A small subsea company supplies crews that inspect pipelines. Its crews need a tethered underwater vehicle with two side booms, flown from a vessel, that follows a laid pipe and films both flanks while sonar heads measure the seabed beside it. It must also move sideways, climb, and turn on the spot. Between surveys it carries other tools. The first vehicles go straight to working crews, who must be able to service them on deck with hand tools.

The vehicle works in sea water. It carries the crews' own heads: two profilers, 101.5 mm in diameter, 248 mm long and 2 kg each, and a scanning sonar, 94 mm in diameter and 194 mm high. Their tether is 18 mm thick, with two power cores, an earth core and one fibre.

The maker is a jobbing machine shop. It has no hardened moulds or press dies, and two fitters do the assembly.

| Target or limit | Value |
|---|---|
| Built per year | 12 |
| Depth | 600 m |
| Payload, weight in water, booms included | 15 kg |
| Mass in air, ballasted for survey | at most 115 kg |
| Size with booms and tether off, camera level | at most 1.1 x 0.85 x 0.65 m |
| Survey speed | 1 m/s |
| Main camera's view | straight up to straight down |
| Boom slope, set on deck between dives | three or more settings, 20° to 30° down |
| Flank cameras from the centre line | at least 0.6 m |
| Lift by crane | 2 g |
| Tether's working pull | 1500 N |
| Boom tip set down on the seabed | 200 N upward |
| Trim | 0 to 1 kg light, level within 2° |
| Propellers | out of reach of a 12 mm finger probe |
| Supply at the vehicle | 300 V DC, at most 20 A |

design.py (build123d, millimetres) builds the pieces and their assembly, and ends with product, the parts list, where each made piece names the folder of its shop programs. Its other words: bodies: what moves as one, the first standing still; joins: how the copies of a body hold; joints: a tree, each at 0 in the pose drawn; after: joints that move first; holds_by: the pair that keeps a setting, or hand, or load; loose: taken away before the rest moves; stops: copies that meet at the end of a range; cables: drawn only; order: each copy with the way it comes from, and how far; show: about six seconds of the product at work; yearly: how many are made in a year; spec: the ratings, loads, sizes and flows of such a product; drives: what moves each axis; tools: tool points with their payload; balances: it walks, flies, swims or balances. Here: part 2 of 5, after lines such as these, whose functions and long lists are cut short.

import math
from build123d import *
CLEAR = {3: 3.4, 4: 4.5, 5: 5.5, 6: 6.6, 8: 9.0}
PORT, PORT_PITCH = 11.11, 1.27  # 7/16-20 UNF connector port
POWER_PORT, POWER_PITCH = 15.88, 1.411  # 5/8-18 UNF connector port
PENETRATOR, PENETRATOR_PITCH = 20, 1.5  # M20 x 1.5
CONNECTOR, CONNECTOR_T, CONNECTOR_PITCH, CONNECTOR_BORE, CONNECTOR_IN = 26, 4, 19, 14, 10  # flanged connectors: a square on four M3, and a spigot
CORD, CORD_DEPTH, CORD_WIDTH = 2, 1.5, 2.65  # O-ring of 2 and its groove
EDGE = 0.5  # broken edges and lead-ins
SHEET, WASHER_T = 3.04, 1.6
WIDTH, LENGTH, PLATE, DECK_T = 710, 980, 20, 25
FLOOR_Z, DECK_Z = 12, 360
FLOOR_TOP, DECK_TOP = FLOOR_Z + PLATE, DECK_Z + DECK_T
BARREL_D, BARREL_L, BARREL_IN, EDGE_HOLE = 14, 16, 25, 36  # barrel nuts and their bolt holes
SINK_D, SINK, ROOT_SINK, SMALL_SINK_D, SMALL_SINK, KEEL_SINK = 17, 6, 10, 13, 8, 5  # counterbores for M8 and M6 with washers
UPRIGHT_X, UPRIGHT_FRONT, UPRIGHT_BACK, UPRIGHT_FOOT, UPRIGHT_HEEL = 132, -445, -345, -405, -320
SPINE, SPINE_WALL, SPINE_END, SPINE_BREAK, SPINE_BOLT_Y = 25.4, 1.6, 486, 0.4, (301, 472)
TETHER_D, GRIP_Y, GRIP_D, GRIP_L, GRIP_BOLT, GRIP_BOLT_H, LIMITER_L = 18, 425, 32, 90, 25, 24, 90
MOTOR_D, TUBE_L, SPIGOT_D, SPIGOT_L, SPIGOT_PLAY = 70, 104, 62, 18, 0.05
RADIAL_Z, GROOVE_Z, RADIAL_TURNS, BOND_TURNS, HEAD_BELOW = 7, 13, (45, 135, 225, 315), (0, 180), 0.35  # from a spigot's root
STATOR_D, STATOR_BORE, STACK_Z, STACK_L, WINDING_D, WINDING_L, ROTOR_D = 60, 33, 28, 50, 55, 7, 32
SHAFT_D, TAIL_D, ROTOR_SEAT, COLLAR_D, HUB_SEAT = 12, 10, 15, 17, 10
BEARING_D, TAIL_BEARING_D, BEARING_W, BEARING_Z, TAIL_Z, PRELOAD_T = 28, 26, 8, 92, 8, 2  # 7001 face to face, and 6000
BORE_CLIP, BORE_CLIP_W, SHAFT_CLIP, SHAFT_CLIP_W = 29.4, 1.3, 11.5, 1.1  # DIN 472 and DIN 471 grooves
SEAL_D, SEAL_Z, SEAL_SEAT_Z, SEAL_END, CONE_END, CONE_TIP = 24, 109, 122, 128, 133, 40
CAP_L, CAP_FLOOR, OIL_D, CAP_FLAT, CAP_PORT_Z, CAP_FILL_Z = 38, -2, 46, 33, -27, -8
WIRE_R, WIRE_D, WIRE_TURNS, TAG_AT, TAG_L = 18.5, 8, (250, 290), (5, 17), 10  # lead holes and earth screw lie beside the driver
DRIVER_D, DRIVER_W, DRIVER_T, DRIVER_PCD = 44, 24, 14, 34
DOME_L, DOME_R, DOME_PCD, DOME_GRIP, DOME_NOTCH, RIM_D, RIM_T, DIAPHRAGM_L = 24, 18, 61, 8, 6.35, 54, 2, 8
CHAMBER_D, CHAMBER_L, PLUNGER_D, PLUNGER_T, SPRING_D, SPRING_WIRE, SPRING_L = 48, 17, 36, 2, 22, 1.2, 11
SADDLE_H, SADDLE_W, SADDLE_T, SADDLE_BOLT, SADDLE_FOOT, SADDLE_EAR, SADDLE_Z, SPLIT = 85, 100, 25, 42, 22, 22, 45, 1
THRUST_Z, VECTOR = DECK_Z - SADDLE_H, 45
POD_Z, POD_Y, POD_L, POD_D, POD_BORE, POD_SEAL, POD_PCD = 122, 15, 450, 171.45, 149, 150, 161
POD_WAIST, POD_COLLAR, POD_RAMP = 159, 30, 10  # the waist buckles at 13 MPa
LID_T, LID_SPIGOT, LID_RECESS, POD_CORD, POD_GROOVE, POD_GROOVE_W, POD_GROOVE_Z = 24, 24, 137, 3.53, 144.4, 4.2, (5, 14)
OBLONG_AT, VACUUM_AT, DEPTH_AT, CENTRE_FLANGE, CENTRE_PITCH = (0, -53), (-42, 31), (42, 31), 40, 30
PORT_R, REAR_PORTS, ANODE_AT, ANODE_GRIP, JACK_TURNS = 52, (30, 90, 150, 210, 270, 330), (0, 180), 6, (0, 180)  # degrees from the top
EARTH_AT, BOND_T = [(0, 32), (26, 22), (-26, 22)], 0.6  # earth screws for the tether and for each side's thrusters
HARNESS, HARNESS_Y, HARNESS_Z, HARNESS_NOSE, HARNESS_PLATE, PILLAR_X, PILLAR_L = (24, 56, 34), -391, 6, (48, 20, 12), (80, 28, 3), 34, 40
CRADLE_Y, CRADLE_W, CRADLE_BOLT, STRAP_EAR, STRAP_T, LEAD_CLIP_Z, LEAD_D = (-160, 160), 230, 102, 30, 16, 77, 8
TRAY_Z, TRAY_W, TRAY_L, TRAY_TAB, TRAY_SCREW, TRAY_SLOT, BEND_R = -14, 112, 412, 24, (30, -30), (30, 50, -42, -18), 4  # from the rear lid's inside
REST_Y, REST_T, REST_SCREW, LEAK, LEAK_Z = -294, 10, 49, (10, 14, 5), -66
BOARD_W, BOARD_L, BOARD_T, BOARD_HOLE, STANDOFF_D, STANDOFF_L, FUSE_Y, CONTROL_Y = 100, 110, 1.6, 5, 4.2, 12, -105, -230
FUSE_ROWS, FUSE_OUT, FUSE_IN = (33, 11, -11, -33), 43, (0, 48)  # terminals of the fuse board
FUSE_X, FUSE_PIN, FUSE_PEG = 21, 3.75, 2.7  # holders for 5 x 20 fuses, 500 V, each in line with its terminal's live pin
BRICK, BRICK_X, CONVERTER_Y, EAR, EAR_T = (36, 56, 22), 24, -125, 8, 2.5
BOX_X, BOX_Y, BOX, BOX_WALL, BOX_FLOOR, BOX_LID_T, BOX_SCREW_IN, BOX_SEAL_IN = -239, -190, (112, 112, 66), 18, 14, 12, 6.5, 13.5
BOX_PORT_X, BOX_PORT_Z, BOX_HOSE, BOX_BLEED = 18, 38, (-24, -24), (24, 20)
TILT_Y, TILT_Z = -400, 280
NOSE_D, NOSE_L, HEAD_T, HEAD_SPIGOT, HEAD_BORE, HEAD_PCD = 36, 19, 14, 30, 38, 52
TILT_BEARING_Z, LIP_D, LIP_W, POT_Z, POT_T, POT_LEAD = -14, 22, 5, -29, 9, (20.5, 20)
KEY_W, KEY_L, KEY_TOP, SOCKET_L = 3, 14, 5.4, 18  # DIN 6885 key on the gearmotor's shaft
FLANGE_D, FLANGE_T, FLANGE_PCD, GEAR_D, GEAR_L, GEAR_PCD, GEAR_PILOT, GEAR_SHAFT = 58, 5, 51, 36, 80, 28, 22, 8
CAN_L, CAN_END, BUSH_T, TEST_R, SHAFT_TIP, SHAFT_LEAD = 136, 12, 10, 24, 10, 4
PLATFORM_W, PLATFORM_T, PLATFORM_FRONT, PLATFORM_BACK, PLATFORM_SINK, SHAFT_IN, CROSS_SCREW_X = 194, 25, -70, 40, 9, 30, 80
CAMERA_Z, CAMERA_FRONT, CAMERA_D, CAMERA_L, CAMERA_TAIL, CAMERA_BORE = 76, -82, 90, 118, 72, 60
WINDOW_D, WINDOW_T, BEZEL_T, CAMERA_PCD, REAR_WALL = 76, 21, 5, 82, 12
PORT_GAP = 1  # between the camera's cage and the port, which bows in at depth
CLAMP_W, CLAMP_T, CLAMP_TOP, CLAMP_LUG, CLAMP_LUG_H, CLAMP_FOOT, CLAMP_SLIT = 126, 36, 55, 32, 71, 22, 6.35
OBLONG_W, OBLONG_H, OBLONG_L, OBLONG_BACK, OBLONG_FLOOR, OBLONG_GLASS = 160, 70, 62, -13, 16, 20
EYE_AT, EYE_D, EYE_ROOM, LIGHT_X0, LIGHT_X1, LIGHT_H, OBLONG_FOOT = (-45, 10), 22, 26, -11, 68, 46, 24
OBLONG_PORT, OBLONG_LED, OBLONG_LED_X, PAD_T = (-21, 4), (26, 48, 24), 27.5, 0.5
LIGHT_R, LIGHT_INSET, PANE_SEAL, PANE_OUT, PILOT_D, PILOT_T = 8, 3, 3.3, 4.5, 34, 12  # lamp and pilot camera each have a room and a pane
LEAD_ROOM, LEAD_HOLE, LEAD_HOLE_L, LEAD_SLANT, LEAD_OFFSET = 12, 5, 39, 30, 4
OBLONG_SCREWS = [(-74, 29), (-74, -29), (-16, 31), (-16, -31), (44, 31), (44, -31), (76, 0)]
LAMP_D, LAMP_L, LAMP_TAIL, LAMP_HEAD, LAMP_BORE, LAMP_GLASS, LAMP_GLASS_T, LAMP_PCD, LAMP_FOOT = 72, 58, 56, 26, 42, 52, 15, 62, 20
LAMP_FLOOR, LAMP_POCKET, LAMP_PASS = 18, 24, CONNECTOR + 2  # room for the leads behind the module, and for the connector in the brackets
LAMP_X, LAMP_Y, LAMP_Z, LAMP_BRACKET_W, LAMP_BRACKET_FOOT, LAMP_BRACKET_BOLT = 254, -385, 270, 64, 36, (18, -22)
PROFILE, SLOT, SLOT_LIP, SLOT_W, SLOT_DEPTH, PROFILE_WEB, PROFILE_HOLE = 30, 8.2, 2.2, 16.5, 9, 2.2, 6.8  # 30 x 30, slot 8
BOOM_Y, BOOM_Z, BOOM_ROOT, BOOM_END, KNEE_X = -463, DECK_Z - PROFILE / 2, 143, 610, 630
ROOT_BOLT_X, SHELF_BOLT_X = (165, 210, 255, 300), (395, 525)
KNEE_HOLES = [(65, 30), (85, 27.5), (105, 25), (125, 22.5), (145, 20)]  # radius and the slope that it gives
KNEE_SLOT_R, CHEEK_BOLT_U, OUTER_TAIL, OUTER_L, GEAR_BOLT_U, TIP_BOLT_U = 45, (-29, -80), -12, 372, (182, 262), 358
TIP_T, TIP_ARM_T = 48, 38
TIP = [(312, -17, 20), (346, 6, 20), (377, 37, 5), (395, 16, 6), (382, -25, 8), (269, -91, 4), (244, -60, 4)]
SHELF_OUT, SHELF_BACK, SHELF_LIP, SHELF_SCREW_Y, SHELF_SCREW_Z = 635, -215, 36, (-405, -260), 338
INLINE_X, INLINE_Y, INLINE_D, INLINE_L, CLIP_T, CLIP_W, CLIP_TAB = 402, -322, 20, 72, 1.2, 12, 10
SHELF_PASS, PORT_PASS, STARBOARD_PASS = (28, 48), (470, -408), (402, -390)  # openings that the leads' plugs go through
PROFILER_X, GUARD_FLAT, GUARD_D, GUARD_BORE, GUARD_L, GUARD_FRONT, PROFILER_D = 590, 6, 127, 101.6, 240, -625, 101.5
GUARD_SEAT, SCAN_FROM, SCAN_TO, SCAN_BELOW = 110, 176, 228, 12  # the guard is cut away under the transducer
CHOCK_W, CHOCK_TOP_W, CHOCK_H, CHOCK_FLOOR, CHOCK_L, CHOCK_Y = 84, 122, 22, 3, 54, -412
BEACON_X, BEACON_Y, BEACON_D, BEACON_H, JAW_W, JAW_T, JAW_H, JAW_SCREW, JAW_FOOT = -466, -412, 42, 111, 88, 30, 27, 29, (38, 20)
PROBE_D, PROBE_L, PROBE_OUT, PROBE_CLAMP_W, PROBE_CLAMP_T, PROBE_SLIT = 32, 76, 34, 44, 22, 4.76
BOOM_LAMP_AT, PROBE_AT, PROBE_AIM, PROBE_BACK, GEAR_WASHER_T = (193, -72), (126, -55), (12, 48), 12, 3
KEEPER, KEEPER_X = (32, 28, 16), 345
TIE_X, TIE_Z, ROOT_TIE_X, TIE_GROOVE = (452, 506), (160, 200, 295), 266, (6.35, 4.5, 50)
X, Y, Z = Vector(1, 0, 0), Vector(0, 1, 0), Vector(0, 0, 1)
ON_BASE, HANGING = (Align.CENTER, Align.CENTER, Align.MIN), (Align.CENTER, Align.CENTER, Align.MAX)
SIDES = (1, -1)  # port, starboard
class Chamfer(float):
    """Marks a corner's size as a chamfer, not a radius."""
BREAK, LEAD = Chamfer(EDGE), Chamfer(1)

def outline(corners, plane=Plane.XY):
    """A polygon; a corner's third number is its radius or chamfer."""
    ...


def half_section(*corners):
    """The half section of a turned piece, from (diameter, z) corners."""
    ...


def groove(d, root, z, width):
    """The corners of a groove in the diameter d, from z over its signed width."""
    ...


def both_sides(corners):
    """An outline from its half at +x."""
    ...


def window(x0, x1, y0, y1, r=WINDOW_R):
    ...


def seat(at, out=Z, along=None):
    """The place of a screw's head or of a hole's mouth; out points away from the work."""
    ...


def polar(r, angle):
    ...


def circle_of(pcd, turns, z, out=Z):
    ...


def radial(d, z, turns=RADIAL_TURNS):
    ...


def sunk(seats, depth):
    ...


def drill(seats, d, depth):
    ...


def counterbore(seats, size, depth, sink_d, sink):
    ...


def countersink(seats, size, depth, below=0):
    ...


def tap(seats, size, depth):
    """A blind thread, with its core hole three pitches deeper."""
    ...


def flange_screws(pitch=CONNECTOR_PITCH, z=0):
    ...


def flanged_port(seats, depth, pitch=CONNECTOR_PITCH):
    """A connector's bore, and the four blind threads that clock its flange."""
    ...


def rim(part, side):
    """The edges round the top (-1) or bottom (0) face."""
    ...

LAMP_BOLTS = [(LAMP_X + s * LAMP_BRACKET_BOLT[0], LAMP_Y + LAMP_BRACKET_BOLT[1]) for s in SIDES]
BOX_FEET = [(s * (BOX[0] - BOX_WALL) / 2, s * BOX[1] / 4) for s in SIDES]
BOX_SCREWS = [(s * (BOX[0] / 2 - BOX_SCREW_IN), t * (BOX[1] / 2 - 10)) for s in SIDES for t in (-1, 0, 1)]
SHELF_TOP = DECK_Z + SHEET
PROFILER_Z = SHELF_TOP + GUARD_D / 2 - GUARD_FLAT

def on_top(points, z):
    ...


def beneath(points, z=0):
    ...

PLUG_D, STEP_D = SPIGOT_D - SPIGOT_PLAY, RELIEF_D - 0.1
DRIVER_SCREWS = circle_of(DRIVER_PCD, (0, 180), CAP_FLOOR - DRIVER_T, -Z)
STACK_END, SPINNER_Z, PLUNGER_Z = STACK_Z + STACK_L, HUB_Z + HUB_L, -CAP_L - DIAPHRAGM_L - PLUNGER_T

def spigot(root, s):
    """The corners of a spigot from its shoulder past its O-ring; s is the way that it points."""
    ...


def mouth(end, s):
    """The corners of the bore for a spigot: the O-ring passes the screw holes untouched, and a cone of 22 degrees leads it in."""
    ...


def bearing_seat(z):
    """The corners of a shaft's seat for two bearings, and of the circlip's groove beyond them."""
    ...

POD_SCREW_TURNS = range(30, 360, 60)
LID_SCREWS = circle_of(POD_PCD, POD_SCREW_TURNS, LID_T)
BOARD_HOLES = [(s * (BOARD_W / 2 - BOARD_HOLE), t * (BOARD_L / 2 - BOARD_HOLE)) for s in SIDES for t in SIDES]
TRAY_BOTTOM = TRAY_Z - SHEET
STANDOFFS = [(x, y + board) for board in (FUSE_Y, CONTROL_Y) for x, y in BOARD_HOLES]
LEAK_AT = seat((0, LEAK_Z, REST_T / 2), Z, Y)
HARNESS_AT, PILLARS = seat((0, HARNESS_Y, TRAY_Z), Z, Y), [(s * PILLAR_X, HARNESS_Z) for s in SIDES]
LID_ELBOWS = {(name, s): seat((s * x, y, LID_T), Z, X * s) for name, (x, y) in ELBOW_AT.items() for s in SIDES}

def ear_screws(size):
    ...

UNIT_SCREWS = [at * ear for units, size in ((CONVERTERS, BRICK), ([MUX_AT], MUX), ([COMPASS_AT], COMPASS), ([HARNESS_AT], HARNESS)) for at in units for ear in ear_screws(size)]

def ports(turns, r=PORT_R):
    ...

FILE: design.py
def make_pod_tube():
    seal, collar = POD_L / 2 - LID_SPIGOT - 2, POD_L / 2 - POD_COLLAR
    half = [(POD_BORE, seal - 2), (POD_SEAL, seal), (POD_SEAL, POD_L / 2, Chamfer(1.5)), (POD_D, POD_L / 2, BREAK), (POD_D, collar), (POD_WAIST, collar - POD_RAMP)]
    with BuildPart() as part:
        revolve(half_section(*half, *[(d, -z, *rest) for d, z, *rest in half[::-1]]), Axis.Z)
        for s in SIDES:
            tap(circle_of(POD_PCD, POD_SCREW_TURNS, s * POD_L / 2, Z * s), 5, 13)
    return part.part


def pod_lid():
    plug = POD_SEAL - 0.08
    with BuildPart() as part:
        revolve(half_section((0, LID_T), (POD_D - 0.45, LID_T, LEAD), (POD_D - 0.45, 0), (plug, 0), *[c for z in POD_GROOVE_Z for c in groove(plug, POD_GROOVE, -z, -POD_GROOVE_W)],
                             (plug, -LID_SPIGOT, LEAD), (LID_RECESS, -LID_SPIGOT, BREAK), (LID_RECESS, 0), (0, 0)), Axis.Z)
        drill(LID_SCREWS, CLEAR[5], LID_T)
        jacks = circle_of(POD_PCD, JACK_TURNS, LID_T)  # two of the lid's screws, driven in here, draw it off its seals
        drill(jacks, 5, LID_T)
    return part.part


def make_front_lid():
    with BuildPart() as part:
        add(pod_lid())
        flanged_port([*LID_ELBOWS.values(), Pos(*OBLONG_AT, LID_T)], LID_T)
        flanged_port([Pos(0, 0, LID_T)], LID_T, CENTRE_PITCH)
        drill(on_top([VACUUM_AT, DEPTH_AT], LID_T), PORT, LID_T)
        tap(beneath(PILLARS), 4, 9.5)
    return part.part


def make_rear_lid():
    with BuildPart() as part:
        add(pod_lid())
        drill(ports(REAR_PORTS), PORT, LID_T)
        drill(ports([0], 0), POWER_PORT, LID_T)
        tap(ports(ANODE_AT, PORT_R + 4), 6, 12)
        tap(beneath([*EARTH_AT, *[(s * TRAY_SCREW[0], TRAY_SCREW[1]) for s in SIDES]]), 4, 10.5)
    return part.part


def make_pod_cradle():
    base = FLOOR_TOP - POD_Z
    with BuildPart() as part:
        extrude(outline(both_sides([(CRADLE_W / 2, -SPLIT / 2), (CRADLE_W / 2, base)])), PLATE)
        Cylinder(POD_WAIST / 2, 2 * PLATE, mode=Mode.SUBTRACT)
        tap([seat((s * CRADLE_BOLT, y, PLATE / 2), out) for s in SIDES for y, out in ((-SPLIT / 2, Y), (base, -Y))], 8, 23)
        tap([seat((s * CRADLE_W / 2, LEAD_CLIP_Z - POD_Z, PLATE / 2), X * s) for s in SIDES], 5, 15)
    return part.part


def make_pod_strap():
    crown = POD_WAIST / 2 + STRAP_T
    with BuildPart() as part:
        extrude(outline(both_sides([(CRADLE_W / 2, SPLIT / 2), (CRADLE_W / 2, STRAP_EAR, 3), (CRADLE_BOLT - 11, STRAP_EAR, 3.5), (CRADLE_BOLT - 11, crown, 60)])), PLATE)
        Cylinder(POD_WAIST / 2, 2 * PLATE, mode=Mode.SUBTRACT)
        drill([seat((s * CRADLE_BOLT, STRAP_EAR, PLATE / 2), Y) for s in SIDES], CLEAR[8], STRAP_EAR)
    return part.part


def angle_section(long, short, plane):
    """A sheet bent square: its outer faces meet at the origin, and its legs run along -x and -y."""
    return outline([(0, 0, BEND_R + SHEET), (-long, 0), (-long, -SHEET), (-SHEET, -SHEET, BEND_R), (-SHEET, -short), (0, -short)], plane)


def make_chassis():
    """y runs aft to the rear lid's inside, z up from the pod's axis."""
    with BuildPart() as part:
        extrude(angle_section(TRAY_L, TRAY_TAB, Plane((0, 0, TRAY_Z), x_dir=Y, z_dir=X)), TRAY_W / 2 - 8, both=True)
        extrude(Pos(0, 0, TRAY_BOTTOM) * window(-TRAY_W / 2, TRAY_W / 2, -TRAY_L, -LID_SPIGOT + 12, 3), SHEET)
        for s in SIDES:
            extrude(Pos(0, 0, TRAY_BOTTOM) * window(s * TRAY_SLOT[0], s * TRAY_SLOT[1], *TRAY_SLOT[2:], 6), SHEET, mode=Mode.SUBTRACT)
        drill([seat((s * TRAY_SCREW[0], 0, TRAY_SCREW[1]), Y) for s in SIDES], CLEAR[4], SHEET)
        drill(on_top([(s * REST_SCREW, REST_Y) for s in SIDES], TRAY_Z), CLEAR[4], SHEET)
        drill(on_top(STANDOFFS, TRAY_Z), STANDOFF_D, SHEET)
        drill(on_top([tuple(at.position)[:2] for at in UNIT_SCREWS], TRAY_Z), CLEAR[3], SHEET)
    return part.part


def make_chassis_rest():
    """Carries the chassis' free end on the tube's bore."""
    with BuildPart() as part:
        with BuildSketch():
            Circle(POD_BORE / 2 - 0.3)
            with Locations((0, TRAY_BOTTOM)):
                Rectangle(POD_D, POD_D, align=(Align.CENTER, Align.MIN), mode=Mode.SUBTRACT)
                RectangleRounded(76, 84, 12, mode=Mode.SUBTRACT)
        extrude(amount=REST_T / 2, both=True)
        tap([seat((s * REST_SCREW, TRAY_BOTTOM, 0), Y) for s in SIDES], 4, 10.5)
        drill(sunk([LEAK_AT * ear for ear in ear_screws(LEAK)], EAR_T), 3, REST_T)
    return part.part


def make_board():
    with BuildPart() as part:
        Box(BOARD_W, BOARD_L, BOARD_T, align=ON_BASE)
        drill(on_top(BOARD_HOLES, BOARD_T), 3.2, BOARD_T)
    return part.part


make_control_board = make_board
FUSE_HOLDERS = [(s * FUSE_X, y - s * FUSE_PIN) for y in FUSE_ROWS for s in SIDES]


def make_fuse_board():
    with BuildPart() as part:
        add(make_board())
        drill(on_top(FUSE_HOLDERS, BOARD_T), FUSE_PEG, BOARD_T)
    return part.part


# ======== Junction box
BOX_GLAND, BOX_OUTLET = (seat((s * BOX_PORT_X, BOX[1] / 2, BOX_PORT_Z), Y) for s in (-1, 1))
TERMINAL, TERMINAL_AT = (24, 54, 36), seat((0, -20, BOX_FLOOR), Z, Y)


def box_outline(inset=0, r=10):
    return window(inset - BOX[0] / 2, BOX[0] / 2 - inset, inset - BOX[1] / 2, BOX[1] / 2 - inset, r)


def box_seal(out=0):
    """The O-ring's path, inside the lid's screws."""
    return box_outline(BOX_SEAL_IN - out, 10 + BOX_WALL - BOX_SEAL_IN + out)


def face_groove(path, z):
    extrude(Pos(0, 0, z) * (path(CORD_WIDTH / 2) - path(-CORD_WIDTH / 2)), CORD_DEPTH, dir=-Z, mode=Mode.SUBTRACT)


def make_junction_box():
    with BuildPart() as part:
        extrude(box_outline(), BOX[2])
        extrude(Pos(0, 0, BOX_FLOOR) * box_outline(BOX_WALL), BOX[2], mode=Mode.SUBTRACT)
        face_groove(box_seal, BOX[2])
        tap(on_top(BOX_SCREWS, BOX[2]), 5, 15)
        tap(beneath(BOX_FEET), 6, 19)
        tap([TERMINAL_AT * ear * Pos(0, 0, -EAR_T) for ear in ear_screws(TERMINAL)], 3, 8.5)
        drill([BOX_GLAND], PENETRATOR + 0.5, BOX_WALL)
        drill([BOX_OUTLET], 16, BOX_WALL)
    return part.part


def make_box_lid():
    with BuildPart() as part:
        extrude(box_outline(), BOX_LID_T)
        drill(on_top(BOX_SCREWS, BOX_LID_T), CLEAR[5], BOX_LID_T)
        drill(on_top([BOX_HOSE], BOX_LID_T), 11.3, BOX_LID_T)
        drill(on_top([BOX_BLEED], BOX_LID_T), 6, BOX_LID_T)
    return part.part


# ======== Camera tilt
HEAD_END = -HEAD_T - HEAD_SPIGOT
SOCKET_Z = HEAD_END + EDGE
PLATFORM_END = UPRIGHT_X + PLATE / 2 - PLATFORM_W / 2
CROSS_SCREW_Z = UPRIGHT_X + PLATE / 2 - CROSS_SCREW_X
CAN_SCREWS = radial(MOTOR_D, -HEAD_T - RADIAL_Z)
CAN_PORT, CAN_TEST = beneath([(0, 0), (0, TEST_R)], -HEAD_T - CAN_L)
CLAMP_Y, CLAMP_SCREW_H = PLATFORM_FRONT + CLAMP_T / 2, CLAMP_LUG_H - 8
OBLONG_FOOT_Z = OBLONG_FLOOR / 2


def make_tilt_head():
    clip, seals = TILT_BEARING_Z + 2 * BEARING_W, NOSE_L - 2 * LIP_W - EDGE
    with BuildPart() as part:
        revolve(half_section((HEAD_BORE, POT_Z - 1, BREAK), (HEAD_BORE + 7, POT_Z - 1), (HEAD_BORE + 7, HEAD_END, BREAK), (PLUG_D, HEAD_END, LEAD), *spigot(-HEAD_T, -1)[::-1],
                             (MOTOR_D, -HEAD_T), (MOTOR_D, 0, BREAK), (NOSE_D, 0), (NOSE_D, NOSE_L, LEAD), (LIP_D, NOSE_L, BREAK), (LIP_D, seals), (SHAFT_D + 0.3, seals),
                             (SHAFT_D + 0.3, clip + 3), (SEAL_D, clip + 3), (SEAL_D, clip), (BEARING_D, clip), *groove(BEARING_D, BORE_CLIP, TILT_BEARING_Z, -BORE_CLIP_W),
                             (BEARING_D, POT_Z + POT_T, BREAK), (HEAD_BORE, POT_Z + POT_T)), Axis.Z)
        tap(circle_of(HEAD_PCD, RADIAL_TURNS, 0), 5, 11.5)
        tap(circle_of(FLANGE_PCD, RADIAL_TURNS, HEAD_END, -Z), 3, 8)
        tap(radial(STEP_D, -HEAD_T - RADIAL_Z), 4, 8)
    return part.part


def make_tilt_can():
    """The closed drive is tried under vacuum at the plug beside its connector."""
    end = -HEAD_T - CAN_L
    with BuildPart() as part:
        revolve(half_section((0, end), (MOTOR_D, end, 3), (MOTOR_D, -HEAD_T, BREAK), *mouth(-HEAD_T, -1), (SPIGOT_D, end + CAN_END), (0, end + CAN_END)), Axis.Z)
        countersink(CAN_SCREWS, 4, 6, HEAD_BELOW)
        flanged_port([CAN_PORT], CAN_END)
        drill([CAN_TEST], 6, CAN_END)
    return part.part


def make_motor_flange():
    with BuildPart() as part:
        revolve(half_section((GEAR_PILOT, 0), (FLANGE_D, 0, BREAK), (FLANGE_D, FLANGE_T, BREAK), (GEAR_PILOT, FLANGE_T)), Axis.Z)
        drill(circle_of(FLANGE_PCD, RADIAL_TURNS, FLANGE_T) + circle_of(GEAR_PCD, (0, 90, 180, 270), FLANGE_T), 3.2, FLANGE_T)
        drill(on_top([polar(*POT_LEAD)], FLANGE_T), 4, FLANGE_T)  # for the grommet of the potentiometer's lead
    return part.part


def make_tilt_shaft():
    """Its tip, with the cross thread, is thinner than the seals' lips, and a cone leads them up."""
    end = PLATFORM_END + SHAFT_IN
    with BuildPart() as part:
        revolve(half_section((0, SOCKET_Z + SOCKET_L), (GEAR_SHAFT, SOCKET_Z + SOCKET_L), (GEAR_SHAFT, SOCKET_Z), (ROTOR_SEAT, SOCKET_Z, BREAK), (ROTOR_SEAT, TILT_BEARING_Z),
                             *bearing_seat(TILT_BEARING_Z), (SHAFT_D, PLATFORM_END - SHAFT_LEAD), (SHAFT_TIP, PLATFORM_END), (SHAFT_TIP, end, LEAD), (0, end)), Axis.Z)
        with Locations((0, 0, SOCKET_Z)):
            Box(KEY_TOP, KEY_W, KEY_L + 1, align=(Align.MIN, Align.CENTER, Align.MIN), mode=Mode.SUBTRACT)
        drill(radial(SHAFT_D, CROSS_SCREW_Z, [90]), 5, SHAFT_D)
    return part.part


def make_tilt_axle():
    head, end, d = -BUSH_T - 0.3, PLATFORM_END + SHAFT_IN, SHAFT_D - 0.05
    with BuildPart() as part:
        revolve(half_section((0, head - 4), (18, head - 4, LEAD), (18, head), (d, head), (d, end, LEAD), (0, end)), Axis.Z)
        drill(radial(SHAFT_D, CROSS_SCREW_Z, [90]), 5, SHAFT_D)
    return part.part


def make_tilt_bush():
    with BuildPart() as part:
        revolve(half_section((SHAFT_D + 0.1, -BUSH_T, BREAK), (MOTOR_D - 4, -BUSH_T, LEAD), (MOTOR_D - 4, 0), (NOSE_D, 0), (NOSE_D, NOSE_L, LEAD), (SHAFT_D + 0.1, NOSE_L)), Axis.Z)
        drill(circle_of(HEAD_PCD, RADIAL_TURNS, 0), 5, BUSH_T)
    return part.part


def make_platform():
    top = PLATFORM_T / 2
    with BuildPart() as part:
        extrude(window(-PLATFORM_W / 2, PLATFORM_W / 2, PLATFORM_FRONT, PLATFORM_BACK, 5), top, both=True)
        for s, d in zip(SIDES, (SHAFT_D, SHAFT_TIP)):
            drill([seat((s * PLATFORM_W / 2, 0, 0), X * s)], d, SHAFT_IN + 2)
        drill(on_top([(s * CROSS_SCREW_X, 0) for s in SIDES], top), 5.1, PLATFORM_T)
        counterbore(beneath([(s * CLAMP_FOOT, CLAMP_Y) for s in SIDES], -top), 6, PLATFORM_T, SMALL_SINK_D, PLATFORM_SINK)
        counterbore(on_top([(s * OBLONG_FOOT, OBLONG_BACK - OBLONG_FOOT_Z) for s in SIDES], top), 6, PLATFORM_T, SMALL_SINK_D, PLATFORM_SINK)
    return part.part


def make_camera_clamp():
    base = PLATFORM_T / 2 - CAMERA_Z
    with BuildPart() as part:
        extrude(outline(both_sides([(36, base), (CLAMP_W / 2, -30, 6), (CLAMP_W / 2, 30, 6), (CLAMP_LUG + 10, CLAMP_TOP, 3), (CLAMP_LUG, CLAMP_TOP, 3.3), (CLAMP_LUG, CLAMP_LUG_H, 2)])), CLAMP_T / 2, both=True)
        Cylinder(CAMERA_D / 2, CLAMP_T, mode=Mode.SUBTRACT)
        Box(CLAMP_SLIT, CLAMP_LUG_H, CLAMP_T, align=(Align.CENTER, Align.MIN, Align.CENTER), mode=Mode.SUBTRACT)
        pinch = [seat((CLAMP_LUG, CLAMP_SCREW_H, 0), X)]
        drill(pinch, CLEAR[5], CLAMP_LUG)
        drill(pinch, 5, 2 * CLAMP_LUG)
        tap([seat((s * CLAMP_FOOT, base, 0), -Y) for s in SIDES], 6, 15)
    return part.part


# ======== Camera and lamps; z runs forward from the back
CAMERA_TURNS = range(0, 360, 60)


def pressure_port(d, thick):
    """An acrylic disc with an O-ring in its rim."""
    with BuildPart() as part:
        revolve(half_section((0, 0), (d - 0.1, 0, LEAD), *groove(d - 0.1, d - 2 * CORD_DEPTH, (thick - CORD_WIDTH) / 2, CORD_WIDTH), (d - 0.1, thick, BREAK), (0, thick)), Axis.Z)
    return part.part


def bezel(d, opening, pcd, turns):
    with BuildPart() as part:
        revolve(half_section((opening, 0), (d, 0), (d, BEZEL_T, LEAD), (opening, BEZEL_T, Chamfer(2))), Axis.Z)
        countersink(circle_of(pcd, turns, BEZEL_T), 3, BEZEL_T)
    return part.part


def make_camera_housing():
    ledge = CAMERA_L - WINDOW_T
    with BuildPart() as part:
        revolve(half_section((0, 0), (CAMERA_TAIL, 0, 3), (CAMERA_TAIL, 52), (CAMERA_D, 59), (CAMERA_D, CAMERA_L, BREAK), (WINDOW_D, CAMERA_L, BREAK), (WINDOW_D, ledge),
                             (CAMERA_BORE, ledge, BREAK), (CAMERA_BORE, REAR_WALL), (0, REAR_WALL)), Axis.Z)
        flanged_port(beneath([(0, 0)]), REAR_WALL)
        tap(circle_of(CAMERA_PCD, CAMERA_TURNS, CAMERA_L), 3, 8)
    return part.part


def make_camera_port():
    return pressure_port(WINDOW_D, WINDOW_T)


def make_camera_bezel():
    return bezel(CAMERA_D, CAMERA_BORE + 4, CAMERA_PCD, CAMERA_TURNS)


def make_lamp_body():
    ledge = LAMP_L - LAMP_GLASS_T
    with BuildPart() as part:
        revolve(half_section((0, 0), (LAMP_TAIL, 0, LEAD), (LAMP_TAIL, LAMP_L - LAMP_HEAD - 8), (LAMP_D, LAMP_L - LAMP_HEAD), (LAMP_D, LAMP_L, BREAK), (LAMP_GLASS, LAMP_L, BREAK),
                             (LAMP_GLASS, ledge), (LAMP_BORE, ledge, BREAK), (LAMP_BORE, LAMP_FLOOR), (LAMP_POCKET, LAMP_FLOOR), (LAMP_POCKET, REAR_WALL), (0, REAR_WALL)), Axis.Z)
        flanged_port(beneath([(0, 0)]), REAR_WALL)
        tap(circle_of(LAMP_PCD, RADIAL_TURNS, LAMP_L), 3, 8)
        tap(circle_of(2 * LAMP_FOOT, (0, 180), 0, -Z), 5, 10.5)
    return part.part


def make_lamp_port():
    return pressure_port(LAMP_GLASS, LAMP_GLASS_T)


def make_lamp_bezel():
    return bezel(LAMP_D, LAMP_BORE - 2, LAMP_PCD, RADIAL_TURNS)


def make_lamp_bracket():
    """Hangs under the deck; the origin is on the lamp's axis, on the face that carries it."""
    top = DECK_Z - LAMP_Z
    with BuildPart() as part:
        extrude(angle_section(LAMP_BRACKET_FOOT + SHEET, top + 22, Plane((0, SHEET, top), x_dir=Y, z_dir=X)), LAMP_BRACKET_W / 2, both=True)
        extrude(Plane.XZ * window(-LAMP_PASS / 2, LAMP_PASS / 2, -top, LAMP_PASS / 2, 2), -SHEET, mode=Mode.SUBTRACT)
        drill([seat((s * LAMP_FOOT, 0, 0), -Y) for s in SIDES], CLEAR[5], SHEET)
        drill(on_top([(x - LAMP_X, y - LAMP_Y) for x, y in LAMP_BOLTS], top), CLEAR[6], SHEET)
    return part.part


def oblong_outline():
    w, h = OBLONG_W / 2, OBLONG_H / 2
    return outline([(-w, -h, 6), (w, -h, h - 1), (w, h, h - 1), (-w, h, 6)])


def light_outline(inset=0):
    x0, x1, h, r = LIGHT_X0 + inset, LIGHT_X1 - inset, LIGHT_H / 2 - inset, LIGHT_R - inset
    return outline([(x0, -h, r), (x1, -h, h - 1), (x1, h, h - 1), (x0, h, r)])


def pane_outline(play=0):
    return light_outline(-PANE_OUT - play)


def oblong_seal(out=0):
    """The O-ring's path, on the pane's ledge."""
    return light_outline(-PANE_SEAL - out)


LEDGE_Z = OBLONG_L - OBLONG_GLASS
LEAD_WAYS = [X, (Vector(EYE_AT) - Vector(OBLONG_PORT)).normalized()]
LEAD_HOLES = [seat(Vector(OBLONG_PORT) - u * LEAD_OFFSET, -u * math.tan(math.radians(LEAD_SLANT)) - Z) for u in LEAD_WAYS]


def make_oblong_housing():
    """A solid wall parts the lamp from the pilot camera; their leads reach the connector's bore by two slanted holes from the back."""
    with BuildPart() as part:
        extrude(oblong_outline(), OBLONG_L)
        extrude(Pos(0, 0, OBLONG_FLOOR) * light_outline(LIGHT_INSET), OBLONG_L, mode=Mode.SUBTRACT)
        extrude(Pos(0, 0, LEDGE_Z) * pane_outline(0.1), OBLONG_GLASS, mode=Mode.SUBTRACT)
        drill(on_top([EYE_AT], OBLONG_L), EYE_ROOM, OBLONG_L - OBLONG_FLOOR)
        drill(on_top([EYE_AT], OBLONG_L), PILOT_D, PILOT_T)
        chamfer([e for wire in part.faces().sort_by(Axis.Z)[-1].inner_wires() for e in wire.edges()], EDGE)
        flanged_port(beneath([OBLONG_PORT]), LEAD_ROOM)
        with Locations((*OBLONG_PORT, LEAD_ROOM)):  # the drill's point
            Cone(CONNECTOR_BORE / 2, 0, CONNECTOR_BORE / 2 / math.tan(math.radians(59)), align=ON_BASE, mode=Mode.SUBTRACT)
        drill(LEAD_HOLES, LEAD_HOLE, LEAD_HOLE_L)
        tap(on_top(OBLONG_SCREWS, OBLONG_L), 3, 8.5)
        tap(on_top([(OBLONG_LED_X + s * (OBLONG_LED[1] + EAR) / 2, 0) for s in SIDES], OBLONG_FLOOR), 3, 8.5)
        tap([seat((s * OBLONG_FOOT, OBLONG_H / 2, OBLONG_FOOT_Z), Y) for s in SIDES], 6, 15)
    return part.part


def make_oblong_window():
    """z = 0 is its outer face. The O-ring lies in a rebate at the rim, so that the land inside it bears on the ledge in one width."""
    with BuildPart() as part:
        extrude(pane_outline(), OBLONG_GLASS)
        face_groove(oblong_seal, OBLONG_GLASS)
    return part.part


def make_pilot_port():
    return pressure_port(PILOT_D, PILOT_T)


def make_oblong_bezel():
    with BuildPart() as part:
        extrude(oblong_outline(), SHEET)
        extrude(light_outline(), SHEET, mode=Mode.SUBTRACT)
        drill(on_top([EYE_AT], SHEET), EYE_D, SHEET)
        drill(on_top(OBLONG_SCREWS, SHEET), CLEAR[3], SHEET)
    return part.part


# ======== Booms
def profile_section():
    """The slotted 30 x 30 profile."""
    half = PROFILE / 2
    floor, web = half - SLOT_DEPTH, PROFILE_WEB / math.sqrt(2)
    slot = outline(both_sides([(SLOT / 2, half + 1), (SLOT / 2, half - SLOT_LIP), (SLOT_W / 2, half - SLOT_LIP), (SLOT_W / 2, SLOT_W / 2 + web), (floor - web, floor)]))
    with BuildSketch() as sketch:
        RectangleRounded(PROFILE, PROFILE, 2)
        Circle(PROFILE_HOLE / 2, mode=Mode.SUBTRACT)
        with PolarLocations(0, 4):
            add(slot, mode=Mode.SUBTRACT)
    return sketch.sketch


def boom(start, end, holes):
    """A length of profile along x from the knee, drilled across along z."""
    with BuildPart() as part:
        extrude(Plane.YZ.offset(start) * profile_section(), end - start)
        drill(on_top([(u, 0) for u in holes], PROFILE / 2), CLEAR[6], PROFILE)
    return part.part


def make_inner_boom():
    with BuildPart() as part:
        add(boom(BOOM_ROOT - KNEE_X, BOOM_END - KNEE_X, CHEEK_BOLT_U))
        drill([seat((PROFILER_X - KNEE_X, PROFILE / 2, 0), Y)], CLEAR[6], PROFILE)
    return part.part


def make_outer_boom():
    return boom(OUTER_TAIL, OUTER_L, [0, KNEE_SLOT_R, *[r for r, _ in KNEE_HOLES], *GEAR_BOLT_U, TIP_BOLT_U])


def make_knee_cheek():
    """Each hole of the row locks another slope; the curved slot's ends stop the boom."""
    holes = [polar(r, -slope) for r, slope in KNEE_HOLES]
    (x0, y0), (x1, y1), back, h = holes[0], holes[-1], min(CHEEK_BOLT_U) - 12, PROFILE / 2 - 2
    play = math.degrees((CLEAR[6] - 6) / 2 / KNEE_SLOT_R)
    steep, flat = KNEE_HOLES[0][1] - play, KNEE_HOLES[-1][1] + play
    with BuildPart() as part:
        extrude(outline([(back, h, 4), (back, -h, 4), (-20, -h, 40), (x0, y0 - 15, 40), (x1 + 8, y1 - 12, 6), (x1 + 14, y1 + 6, 6), (6, h, 30)]), SHEET)
        drill(on_top([(0, 0), *[(u, 0) for u in CHEEK_BOLT_U], *holes], SHEET), CLEAR[6], SHEET)
        with BuildSketch():
            with BuildLine(mode=Mode.PRIVATE) as path:
                CenterArc((0, 0), KNEE_SLOT_R, -steep, steep - flat)
            SlotArc(path.edge(), CLEAR[6])
        extrude(amount=SHEET, mode=Mode.SUBTRACT)
    return part.part


TIP_STEP, TIP_SLOT = [(321, 10), (332, -110), (230, -110), (230, 10)], PROFILE / 2 + 0.1


def tip_slot():
    return outline([(290, -TIP_SLOT), (OUTER_L + 6, -TIP_SLOT, 5), (OUTER_L + 6, TIP_SLOT, 5), (290, TIP_SLOT)], Plane.XZ.offset(TIP_SLOT))

def make_boom_tip():
    with BuildPart() as part:
        extrude(outline(TIP), TIP_T / 2, both=True)
        for s in SIDES:
            extrude(outline(TIP_STEP, Plane.XY.offset(s * TIP_ARM_T / 2)), s * TIP_T, mode=Mode.SUBTRACT)
        extrude(tip_slot(), -60, mode=Mode.SUBTRACT)
        drill([seat((TIP_BOLT_U, 0, TIP_T / 2))], CLEAR[6], TIP_T)
    return part.part


PROFILER_SCREWS = [(PROFILER_X, BOOM_Y), (PROFILER_X, CHOCK_Y)]
JAW_FEET = [(BEACON_X + s * JAW_FOOT[0], BEACON_Y + JAW_FOOT[1]) for s in SIDES]
INLINE_SCREW = (INLINE_X + INLINE_D / 2 + CLIP_TAB, INLINE_Y)
SHELF_FRONT, SHELF_STEP = BOOM_Y - PROFILE / 2, BOOM_Y + PROFILE / 2 + 5


def shelf(opening):
    """Braces the boom against drag, and carries the profiler; z runs up from the boom's top."""
    wall, root = WIDTH / 2, WIDTH / 2 + 10
    with BuildPart() as part:
        extrude(angle_section(root - wall, SHELF_LIP, Plane((wall, SHELF_STEP, SHEET), x_dir=-X, z_dir=Y)), SHELF_BACK - SHELF_STEP)
        extrude(outline([(root, SHELF_BACK), (root, SHELF_FRONT, 3), (BOOM_END - 2, SHELF_FRONT, 3), (BOOM_END - 2, SHELF_STEP), (SHELF_OUT, SHELF_STEP, 5),
                         (SHELF_OUT, CHOCK_Y + CHOCK_L, 20), (SHELF_OUT - 100, SHELF_BACK, 20)]), SHEET)
        drill(on_top([(x, BOOM_Y) for x in SHELF_BOLT_X], SHEET), CLEAR[8], SHEET)
        drill(on_top(PROFILER_SCREWS, SHEET), CLEAR[6], SHEET)
        drill(on_top([INLINE_SCREW], SHEET), CLEAR[5], SHEET)
        drill([seat((wall, y, SHELF_SCREW_Z - DECK_Z), -X) for y in SHELF_SCREW_Y], CLEAR[6], SHEET)
        with BuildSketch(), Locations(opening):
            RectangleRounded(*SHELF_PASS, 7)
        extrude(amount=SHEET, mode=Mode.SUBTRACT)
        for x in TIE_X:
            extrude(window(x - 4, x + 4, SHELF_STEP - 5.5, SHELF_STEP - 2, 1), SHEET, mode=Mode.SUBTRACT)
    return part.part


def make_port_shelf():
    return shelf(PORT_PASS)


def make_starboard_shelf():
    with BuildPart() as part:
        add(shelf(STARBOARD_PASS).mirror(Plane.YZ))
        drill(on_top(JAW_FEET, SHEET), CLEAR[5], SHEET)
    return part.part


PROFILER_BACK = GUARD_FRONT + GUARD_L
PROFILER_FEET = [seat((0, -GUARD_D / 2, PROFILER_BACK - y), -Y) for _, y in PROFILER_SCREWS]
GUARD_FLATS = [(GUARD_FLAT, PROFILER_BACK - SHELF_FRONT + 8), (GUARD_FLAT + CHOCK_FLOOR, CHOCK_L + 2)]  # depth and length: on the shelf, and in the chock


def make_profiler_chock():
    """A trough whose flanks lie at 45 degrees on the guard."""
    base, flank = SHELF_TOP - PROFILER_Z, GUARD_D / math.sqrt(2)
    top, floor = base + CHOCK_H, base + CHOCK_FLOOR
    with BuildPart() as part:
        extrude(outline(both_sides([(CHOCK_W / 2, base), (CHOCK_TOP_W / 2, top - 5, 3), (CHOCK_TOP_W / 2, top), (flank + top, top), (flank + floor, floor, 6.5)])), CHOCK_L / 2, both=True)
        drill([seat((0, base, 0), -Y)], CLEAR[6], CHOCK_FLOOR)
    return part.part


def make_profiler_guard():
    """A hood and a front ring; the head scans 155 degrees of seabed through open water."""
    front = GUARD_BORE + 10
    with BuildPart() as part:
        revolve(half_section((GUARD_BORE, 0, LEAD), (GUARD_D, 0, 3), (GUARD_D, GUARD_L, 2), (front, GUARD_L, LEAD), (front, GUARD_SEAT), (GUARD_BORE, GUARD_SEAT)), Axis.Z)
        for depth, length in GUARD_FLATS:
            with Locations((0, -GUARD_D / 2, 0)):
                Box(GUARD_D, depth, length, align=(Align.CENTER, Align.MIN, Align.MIN), mode=Mode.SUBTRACT)
        with Locations((0, -SCAN_BELOW, SCAN_FROM)):
            Box(GUARD_D, GUARD_D, SCAN_TO - SCAN_FROM, align=(Align.CENTER, Align.MAX, Align.MIN), mode=Mode.SUBTRACT)
        drill(PROFILER_FEET, CLEAR[6], 16)
    return part.part


def beacon_jaw():
    with BuildPart() as part:
        extrude(outline(both_sides([(JAW_W / 2, SPLIT / 2), (JAW_W / 2, JAW_T, 3)])), JAW_H)
        Cylinder(BEACON_D / 2, JAW_H, align=ON_BASE, mode=Mode.SUBTRACT)
    return part.part


def make_beacon_seat():
    with BuildPart() as part:
        add(beacon_jaw())
        tap([seat((s * JAW_SCREW, SPLIT / 2, JAW_H / 2), -Y) for s in SIDES], 5, 16)
        tap(beneath([(s * JAW_FOOT[0], JAW_FOOT[1]) for s in SIDES]), 5, 14.5)
    return part.part


def make_beacon_jaw():
    with BuildPart() as part:
        add(beacon_jaw())
        counterbore([seat((s * JAW_SCREW, JAW_T, JAW_H / 2), Y) for s in SIDES], 5, JAW_T, 9.5, 5)
    return part.part


PROBE_PINCH = seat((PROBE_CLAMP_W / 2, PROBE_D / 2 + 6, 0), X)


def make_probe_clamp():
    """Swivels on one screw in its face at -y."""
    with BuildPart() as part:
        extrude(window(-PROBE_CLAMP_W / 2, PROBE_CLAMP_W / 2, -PROBE_OUT, PROBE_D / 2 + 12, 2), PROBE_CLAMP_T / 2, both=True)
        Cylinder(PROBE_D / 2, PROBE_CLAMP_T, mode=Mode.SUBTRACT)
        Box(PROBE_SLIT, PROBE_D, PROBE_CLAMP_T, align=(Align.CENTER, Align.MIN, Align.CENTER), mode=Mode.SUBTRACT)
        drill([PROBE_PINCH], CLEAR[4], PROBE_CLAMP_W / 2)
        drill([PROBE_PINCH], 4, PROBE_CLAMP_W)
        drill([seat((0, -PROBE_OUT, 0), -Y)], 6, PROBE_OUT)
    return part.part


def make_boom_bracket():
    (u0, u1), (lamp_u, lamp_w), (probe_u, probe_w), half = GEAR_BOLT_U, BOOM_LAMP_AT, PROBE_AT, LAMP_PASS / 2
    with BuildPart() as part:
        extrude(outline([(u0 - 12, 11, 4), (u0 - 12, -32, 4), (probe_u - 22, -32, 4), (probe_u - 22, probe_w - 12, 4), (lamp_u - 20, lamp_w - 28, 12), (lamp_u + 26, lamp_w - 28, 16),
                         (lamp_u + 32, -45, 10), (u1 + 12, -20, 6), (u1 + 12, 11, 4)]), SHEET)
        drill(on_top([(u0, 0), (u1, 0), PROBE_AT], SHEET), CLEAR[6], SHEET)
        for opening in ((-half, half, -half, half), (-ELBOW_L - 2, 0, -7, 7)):  # the lamp's connector passes whole
            extrude(Pos(*BOOM_LAMP_AT) * window(*opening, 2), SHEET, mode=Mode.SUBTRACT)
        drill(on_top([(lamp_u, lamp_w + s * LAMP_FOOT) for s in SIDES], SHEET), CLEAR[5], SHEET)
    return part.part


def make_boom_keeper():
    """Screwed to the side plate's edge, it bears on the boom's top."""
    with BuildPart() as part:
        extrude(window(-KEEPER[0] / 2, KEEPER[0] / 2, -KEEPER[2] / 2, KEEPER[2] / 2, 2), KEEPER[1])
        counterbore([seat((0, 0, KEEPER[1]))], 6, KEEPER[1], 11, 6)
    return part.part


# ======== Bought parts
CAP_HEADS = {3: (5.5, 3, 2.5), 4: (7, 4, 3), 5: (8.5, 5, 4), 6: (10, 6, 5), 8: (13, 8, 6)}  # head, height, key
BUTTON_HEADS = {3: (5.7, 1.65, 2), 4: (7.6, 2.2, 2.5), 5: (9.5, 2.75, 3), 6: (10.5, 3.3, 4), 8: (14, 4.4, 5)}
SUNK_HEADS = {3: (6.7, 1.86, 2), 4: (8.96, 2.48, 2.5)}
NUTS = {3: (5.5, 2.4, 4), 5: (8, 4.7, 6.2), 6: (10, 5.2, 7), 8: (13, 6.8, 9.2)}  # flats, hexagon, height
STRAIGHT_L, FLANGED_L, POWER_L, ELBOW_Z, ELBOW_L, STEM, LONG_STEM, HOSE_STEM, JAM_T = 66, 56, 78, 17, 32, 12, 26, 19, 6


def hexagon(flats, z):
    with BuildSketch(Plane.XY.offset(z)) as sketch:
        RegularPolygon(flats / 2, 6, major_radius=False)
    return sketch.sketch


def turned(*corners):
    with BuildPart() as part:
        revolve(half_section(*corners), Axis.Z)
    return part.part


def ring(bore, d, z0, z1):
    return turned((bore, z0), (d, z0), (d, z1), (bore, z1))


def screw(kind, d, length):
    head, h, key = {"ISO4762": CAP_HEADS, "ISO7380": BUTTON_HEADS, "ISO10642": SUNK_HEADS}[kind][d]
    top = 0 if kind == "ISO10642" else h
    crown = {"ISO4762": [(d, 0), (head, 0), (head, h, Chamfer(d / 10))], "ISO10642": [(d, -h), (head, 0)],
             "ISO7380": [(d, 0), (head, 0), (head, 0.15 * h), (0.78 * head, 0.68 * h), (0.45 * head, h)]}[kind]
    with BuildPart() as part:
        revolve(half_section((0, -length), (d, -length, Chamfer(d / 10)), *crown, (0, top)), Axis.Z)
        extrude(hexagon(key, top), -0.55 * h, mode=Mode.SUBTRACT)
    return part.part


def flanged_screw(length):
    with BuildPart() as part:
        add(screw("ISO7380", 6, length))
        Cylinder(6.8, 1, align=ON_BASE)
    return part.part


def lock_nut(d):
    flats, hexagon_h, h = NUTS[d]
    with BuildPart() as part:
        extrude(hexagon(flats, 0), hexagon_h)
        revolve(half_section((0, 0), (0.94 * flats, 0), (0.94 * flats, h, Chamfer(d / 10)), (0, h)), Axis.Z)
        drill([seat((0, 0, h))], d, h)
    return part.part


def washer(d):
    return ring(d + 0.4, 2 * d, 0, WASHER_T)


def o_ring(bore, cord):
    with BuildPart() as part:
        Torus((bore + cord) / 2, cord / 2)
    return part.part


def laid_ring(path):
    """An O-ring as it lies in a face groove."""
    wire = path.face().outer_wire()
    with BuildPart() as part:
        with BuildSketch(Plane(wire @ 0, z_dir=wire % 0)):
            Circle(CORD / 2)
        sweep(path=wire)
    return part.part


def jam_nut(d, flats):
    with BuildPart() as part:
        extrude(hexagon(flats, 0), JAM_T)
        drill([seat((0, 0, JAM_T))], d, JAM_T)
    return part.part


def earth_tag():
    """A ring terminal, its barrel bent up."""
    with BuildPart() as part:
        extrude(window(-4, 4, -TAG_L - 2.5, 4, 2.5), 0.8)
        drill([seat((0, 0, 0.8))], 4.3, 0.8)
        with Locations((0, -TAG_L, 0)):
            Cylinder(2.2, 9, align=ON_BASE)
    return part.part


def motor_driver():
    with BuildPart() as part:
        add(turned((0, CAP_FLOOR - DRIVER_T), (DRIVER_D, CAP_FLOOR - DRIVER_T, BREAK), (DRIVER_D, CAP_FLOOR), (0, CAP_FLOOR)))
        Box(MOTOR_D, DRIVER_W, 2 * CAP_L, mode=Mode.INTERSECT)
        drill(DRIVER_SCREWS, CLEAR[3], DRIVER_T)
    return part.part


def circlip(bore, d, thick):
    with BuildPart() as part:
        add(ring(bore, d, 0, thick))
        Box(d, 3, 3 * thick, align=(Align.MIN, Align.CENTER, Align.CENTER), mode=Mode.SUBTRACT)
    return part.part


def barrel_nut():
    """Its thread runs along z, and so does the slot by which a driver turns it toward the bolt."""
    with BuildPart() as part:
        Cylinder((BARREL_D - 0.1) / 2, BARREL_L, rotation=(0, 90, 0))
        Cylinder(4, BARREL_D, mode=Mode.SUBTRACT)
        with Locations((BARREL_L / 2, 0, 0)):
            Box(4, 1.6, BARREL_D, mode=Mode.SUBTRACT)
    return part.part


def dowel(d, length):
    return turned((0, 0), (d, 0, Chamfer(d / 10)), (d, length, Chamfer(d / 10)), (0, length))


def slot_nut():
    """Lies in the profile's upper slot; z = 0 is the profile's face."""
    with BuildPart() as part:
        extrude(outline(both_sides([(3.9, -0.6), (3.9, -SLOT_LIP), (7.8, -SLOT_LIP), (7.8, -4.9), (4.6, -8.2)]), Plane.YZ), 10, both=True)
        drill([seat((0, 0, 0))], 8, SLOT_DEPTH)
    return part.part


def fitting(stem, flats, *body, length=STEM):
    """A threaded stem, a hexagon and a round body above it; the face O-ring that each has under its hexagon is left out"""
    with BuildPart() as part:
        revolve(half_section((0, -length), (stem, -length, BREAK), (stem, 6), *body, (0, body[-1][1])), Axis.Z)
        extrude(hexagon(flats, 0), 6)
    return part.part


def flanged(*body, side=CONNECTOR, pitch=CONNECTOR_PITCH):
    """A spigot, a square flange and a round body above it; the face O-ring under the flange is left out"""
    spigot_d = CONNECTOR_BORE - 0.1
    with BuildPart() as part:
        revolve(half_section((0, -CONNECTOR_IN), (spigot_d, -CONNECTOR_IN, BREAK), (spigot_d, 0), (body[0][0], 0), *body, (0, body[-1][1])), Axis.Z)
        extrude(window(-side / 2, side / 2, -side / 2, side / 2, 3), CONNECTOR_T)
        drill(flange_screws(pitch, CONNECTOR_T), CLEAR[3], CONNECTOR_T)
    return part.part


def elbow(body, tail):
    with BuildPart() as part:
        add(body)
        with Locations(seat((0, 0, ELBOW_Z), X)):
            Cylinder(tail / 2, ELBOW_L, align=ON_BASE)
    return part.part


def pillar():
    with BuildPart() as part:
        extrude(hexagon(7, 0), PILLAR_L)
        Cylinder(2, 8, align=HANGING)
        drill([seat((0, 0, PILLAR_L))], 4, 8)
    return part.part


def harness_plug():
    """Stands on the front lid's pillars; its chamfered nose finds the socket as the pod is shut."""
    with BuildPart() as part:
        Box(*HARNESS_NOSE[:2], HARNESS_PLATE[2] + HARNESS_NOSE[2], align=ON_BASE)
        chamfer(rim(part, -1), 2)
        Box(*HARNESS_PLATE, align=ON_BASE)
        drill(on_top([(x, 0) for x, _ in PILLARS], HARNESS_PLATE[2]), CLEAR[4], HARNESS_PLATE[2])
    return part.part


def harness_socket():
    with BuildPart() as part:
        add(module(HARNESS))
        with Locations((-HARNESS[0] / 2, 0, HARNESS_Z - TRAY_Z)):
            Box(HARNESS_NOSE[2] - 3, HARNESS_NOSE[0] + 0.6, HARNESS_NOSE[1] + 0.6, align=(Align.MIN, Align.CENTER, Align.CENTER), mode=Mode.SUBTRACT)
    return part.part


def module(size, hole=CLEAR[3]):
    """A potted unit on a base plate with an ear at each end."""
    with BuildPart() as part:
        Box(*size, align=ON_BASE)
        Box(size[0], size[1] + 2 * EAR, EAR_T, align=ON_BASE)
        drill(ear_screws(size), hole, EAR_T)
    return part.part


def stator():
    z0, z1 = STACK_Z - WINDING_L, STACK_END + WINDING_L
    return turned((STATOR_D, STACK_Z), (STATOR_D, STACK_END), (WINDING_D, STACK_END), (WINDING_D, z1, 3), (STATOR_BORE + 3, z1, 3), (STATOR_BORE + 3, STACK_END), (STATOR_BORE, STACK_END),
                  (STATOR_BORE, STACK_Z), (STATOR_BORE + 3, STACK_Z), (STATOR_BORE + 3, z0, 3), (WINDING_D, z0, 3), (WINDING_D, STACK_Z))


def diaphragm():
    rim_z, roof = -CAP_L - 1.25 * RIM_T, -CAP_L - DIAPHRAGM_L
    return turned((RIM_D, -CAP_L), (RIM_D, rim_z), (CHAMBER_D - 1, rim_z), (CHAMBER_D - 6, roof, 3), (0, roof), (0, roof + 1), (CHAMBER_D - 7.6, roof + 1, 2), (CHAMBER_D - 2, -CAP_L))


def gearmotor():
    """z = 0 is its mounting face."""
    with BuildPart() as part:
        revolve(half_section((GEAR_SHAFT + 0.1, -10), (GEAR_SHAFT + 0.1, 2), (GEAR_PILOT - 0.05, 2), (GEAR_PILOT - 0.05, 0), (GEAR_D, 0), (GEAR_D, -34), (GEAR_D - 1, -34),
                             (GEAR_D - 1, -66), (GEAR_D - 6, -66), (GEAR_D - 6, -GEAR_L, LEAD), (0, -GEAR_L), (0, -10)), Axis.Z)
        drill(circle_of(GEAR_PCD, (0, 90, 180, 270), 0), 3, 7)
    return part.part


def gearmotor_shaft():
    key = FLANGE_T + 1
    with BuildPart() as part:
        add(turned((0, -9.9), (GEAR_SHAFT, -9.9), (GEAR_SHAFT, key + KEY_L + 1, BREAK), (0, key + KEY_L + 1)))
        with Locations((0, 0, key)):
            Box(KEY_TOP - 0.2, KEY_W, KEY_L, align=(Align.MIN, Align.CENTER, Align.MIN))
    return part.part


def scan_case(d, length, waist, crown, feet, size, taper=0):
    """A sonar's base and boot, with the seam between them, the sunk oil plug in the crown, and the room in which its transducer turns."""
    floor, room = length - 76, d - taper - 12
    with BuildPart() as part:
        revolve(half_section((0, 0), (waist, 0, LEAD), (waist, floor - 22), (d, floor - 18), *groove(d, d - 2, floor + 4, 1.5), (d - taper, length - crown, 6), (d / 2, length - crown / 4, d),
                             (12, length), (8, length), (8, length - 1.5), (0, length - 1.5),
                             (0, length - 16), (room, length - 16), (room, floor), (10.1, floor), (10.1, floor - 20), (0, floor - 20)), Axis.Z)
        drill(beneath([(0, 0)]), PORT, STEM + 2)
        drill(beneath([(0, 0)]), 4, floor)
        drill(feet, size, 14)
    return part.part


def transducer(length):
    floor = length - 76
    with BuildPart() as part:
        add(turned((0, floor - 19.9), (10, floor - 19.9), (10, floor + 8), (0, floor + 8)))
        with Locations((0, 0, floor + 8)):
            Box(62, 18, 44, align=ON_BASE)
    return part.part


def probe_camera():
    """Looks along z from its clamp; its lead leaves toward +x."""
    with BuildPart() as part:
        nose = PROBE_L - 24
        add(turned((0, -24), (PROBE_D, -24, LEAD), (PROBE_D, nose, Chamfer(2)), (22, nose), (20, nose - 2), (0, nose - 2)))
        with Locations(seat((0, 0, -17.5), X)):
            Cylinder(5, PROBE_D / 2 + 8, align=ON_BASE)
    return part.part


def p_clip(d):
    """Round z; its tab lies toward +x on the face at -y."""
    r = d / 2 + CLIP_T
    with BuildPart() as part:
        with BuildSketch():
            Circle(r)
            with Locations((0, -r)):
                Rectangle(d / 2 + CLIP_TAB + 6, 2 * CLIP_T, align=(Align.MIN, Align.MIN))
            Circle(d / 2, mode=Mode.SUBTRACT)
        extrude(amount=CLIP_W / 2, both=True)
        drill([seat((d / 2 + CLIP_TAB, 2 * CLIP_T - r, 0), Y)], CLEAR[5], 2 * CLIP_T)
    return part.part


def cable_tie(width, thick):
    """Round a member of that section, and the leads that lie on its face at y = 0."""
    half, top, bottom = width / 2, thick, -LEAD_D - 0.4
    with BuildPart() as part:
        extrude(window(-half - 1.2, half + 1.2, bottom - 1.2, top + 1.2, 1.4), 2.5, both=True)
        extrude(window(-half, half, bottom, top, 0.1), 2.5, both=True, mode=Mode.SUBTRACT)
    return part.part


def tether_grip():
    """A socket potted on the tether, with a lug that goes between the tow cheeks; z runs aft, y up."""
    half, tip = GRIP_L / 2, GRIP_L / 2 + LIMITER_L
    with BuildPart() as part:
        add(turned((0, -half), (GRIP_D, -half, Chamfer(4)), (GRIP_D, half), (TETHER_D + 4, tip), (0, tip)))
        extrude(window(0.1 - SPINE / 2, SPINE / 2 - 0.1, 0, GRIP_BOLT_H + 10, 2), GRIP_BOLT + 12, both=True)
        drill([seat((0, 0, tip))], TETHER_D + 0.6, tip + half)
        drill([seat((SPINE / 2, GRIP_BOLT_H, s * GRIP_BOLT), X) for s in SIDES], CLEAR[6], SPINE)
    return part.part


def zoom_camera():
    """The block camera in its round cage."""
    front = CAMERA_L - WINDOW_T - PORT_GAP
    with BuildPart() as part:
        add(turned((20, REAR_WALL), (CAMERA_BORE - 0.1, REAR_WALL), (CAMERA_BORE - 0.1, REAR_WALL + 12), (40, REAR_WALL + 12), (40, front - 4), (CAMERA_BORE - 0.1, front - 4),
                   (CAMERA_BORE - 0.1, front), (36, front), (22, front - 6), (16, front - 6), (0, front - 3), (0, REAR_WALL + 12), (20, REAR_WALL + 12)))
        with Locations((0, 0, REAR_WALL + 12)):
            Box(41, 41, 56, align=ON_BASE)
    return part.part


def thermal_pad():
    with BuildPart() as part:
        Box(OBLONG_LED[0], OBLONG_LED[1] + 2 * EAR, PAD_T, align=ON_BASE)
        drill(ear_screws(OBLONG_LED), CLEAR[3], EAR_T)
    return part.part


def led_array():
    with BuildPart() as part:
        add(module(OBLONG_LED))
        with Locations(*[(0, y, OBLONG_LED[2]) for y in (-11.5, 11.5)]):
            Cone(4, 11, 14, align=HANGING, mode=Mode.SUBTRACT)
    return part.part


# ======== Where everything stands
def spot(at, x=0, y=0, z=0):
    return (at * Pos(x, y, z)).position


def way(at, x=0, y=0, z=1):
    return (spot(at, x, y, z) - at.position).normalized()


def each(frames, *places):
    return [at * place for at in frames for place in places]


def nuts_for(screws, grip):
    return [at * Pos(0, 0, -grip) * Rot(180, 0, 0) for at in screws]


def barrels_for(bolts, across):
    """Each barrel nut lies across its plate, and goes in from that side."""
    return [seat(spot(at, z=SINK - PLATE - BARREL_IN), way(at), across) for at in bolts]


def aimed(at, along):
    """An elbow connector on its four screws, with its tail along that way."""
    return seat(at.position, way(at), along)


def facing_forward(x, y, z):
    return seat((x, y, z), -Y, X)


FLIP = Rot(180, 0, 0)
TRAY = Pos(0, POD_Y + POD_L / 2, POD_Z)
FRONT_LID, REAR_LID = facing_forward(0, POD_Y - POD_L / 2, POD_Z), seat(TRAY.position, Y, -X)
JUNCTION = Pos(BOX_X, BOX_Y, FLOOR_TOP)
BOX_LID = JUNCTION * Pos(0, 0, BOX[2])
GRIP = seat((0, GRIP_Y, THRUST_Z), Y, -X)
TILT = Pos(0, TILT_Y, TILT_Z)
DRIVE, IDLE = (seat((s * (UPRIGHT_X + PLATE / 2), TILT_Y, TILT_Z), X * -s, Y * -s) for s in (-1, 1))
GEARMOTOR = DRIVE * Pos(0, 0, HEAD_END - FLANGE_T)
CLAMP = facing_forward(0, TILT_Y + CLAMP_Y, TILT_Z + CAMERA_Z)
CAMERA = facing_forward(0, TILT_Y + CAMERA_FRONT + CAMERA_L, TILT_Z + CAMERA_Z)
OBLONG = facing_forward(0, TILT_Y + OBLONG_BACK, TILT_Z - PLATFORM_T / 2 - OBLONG_H / 2)
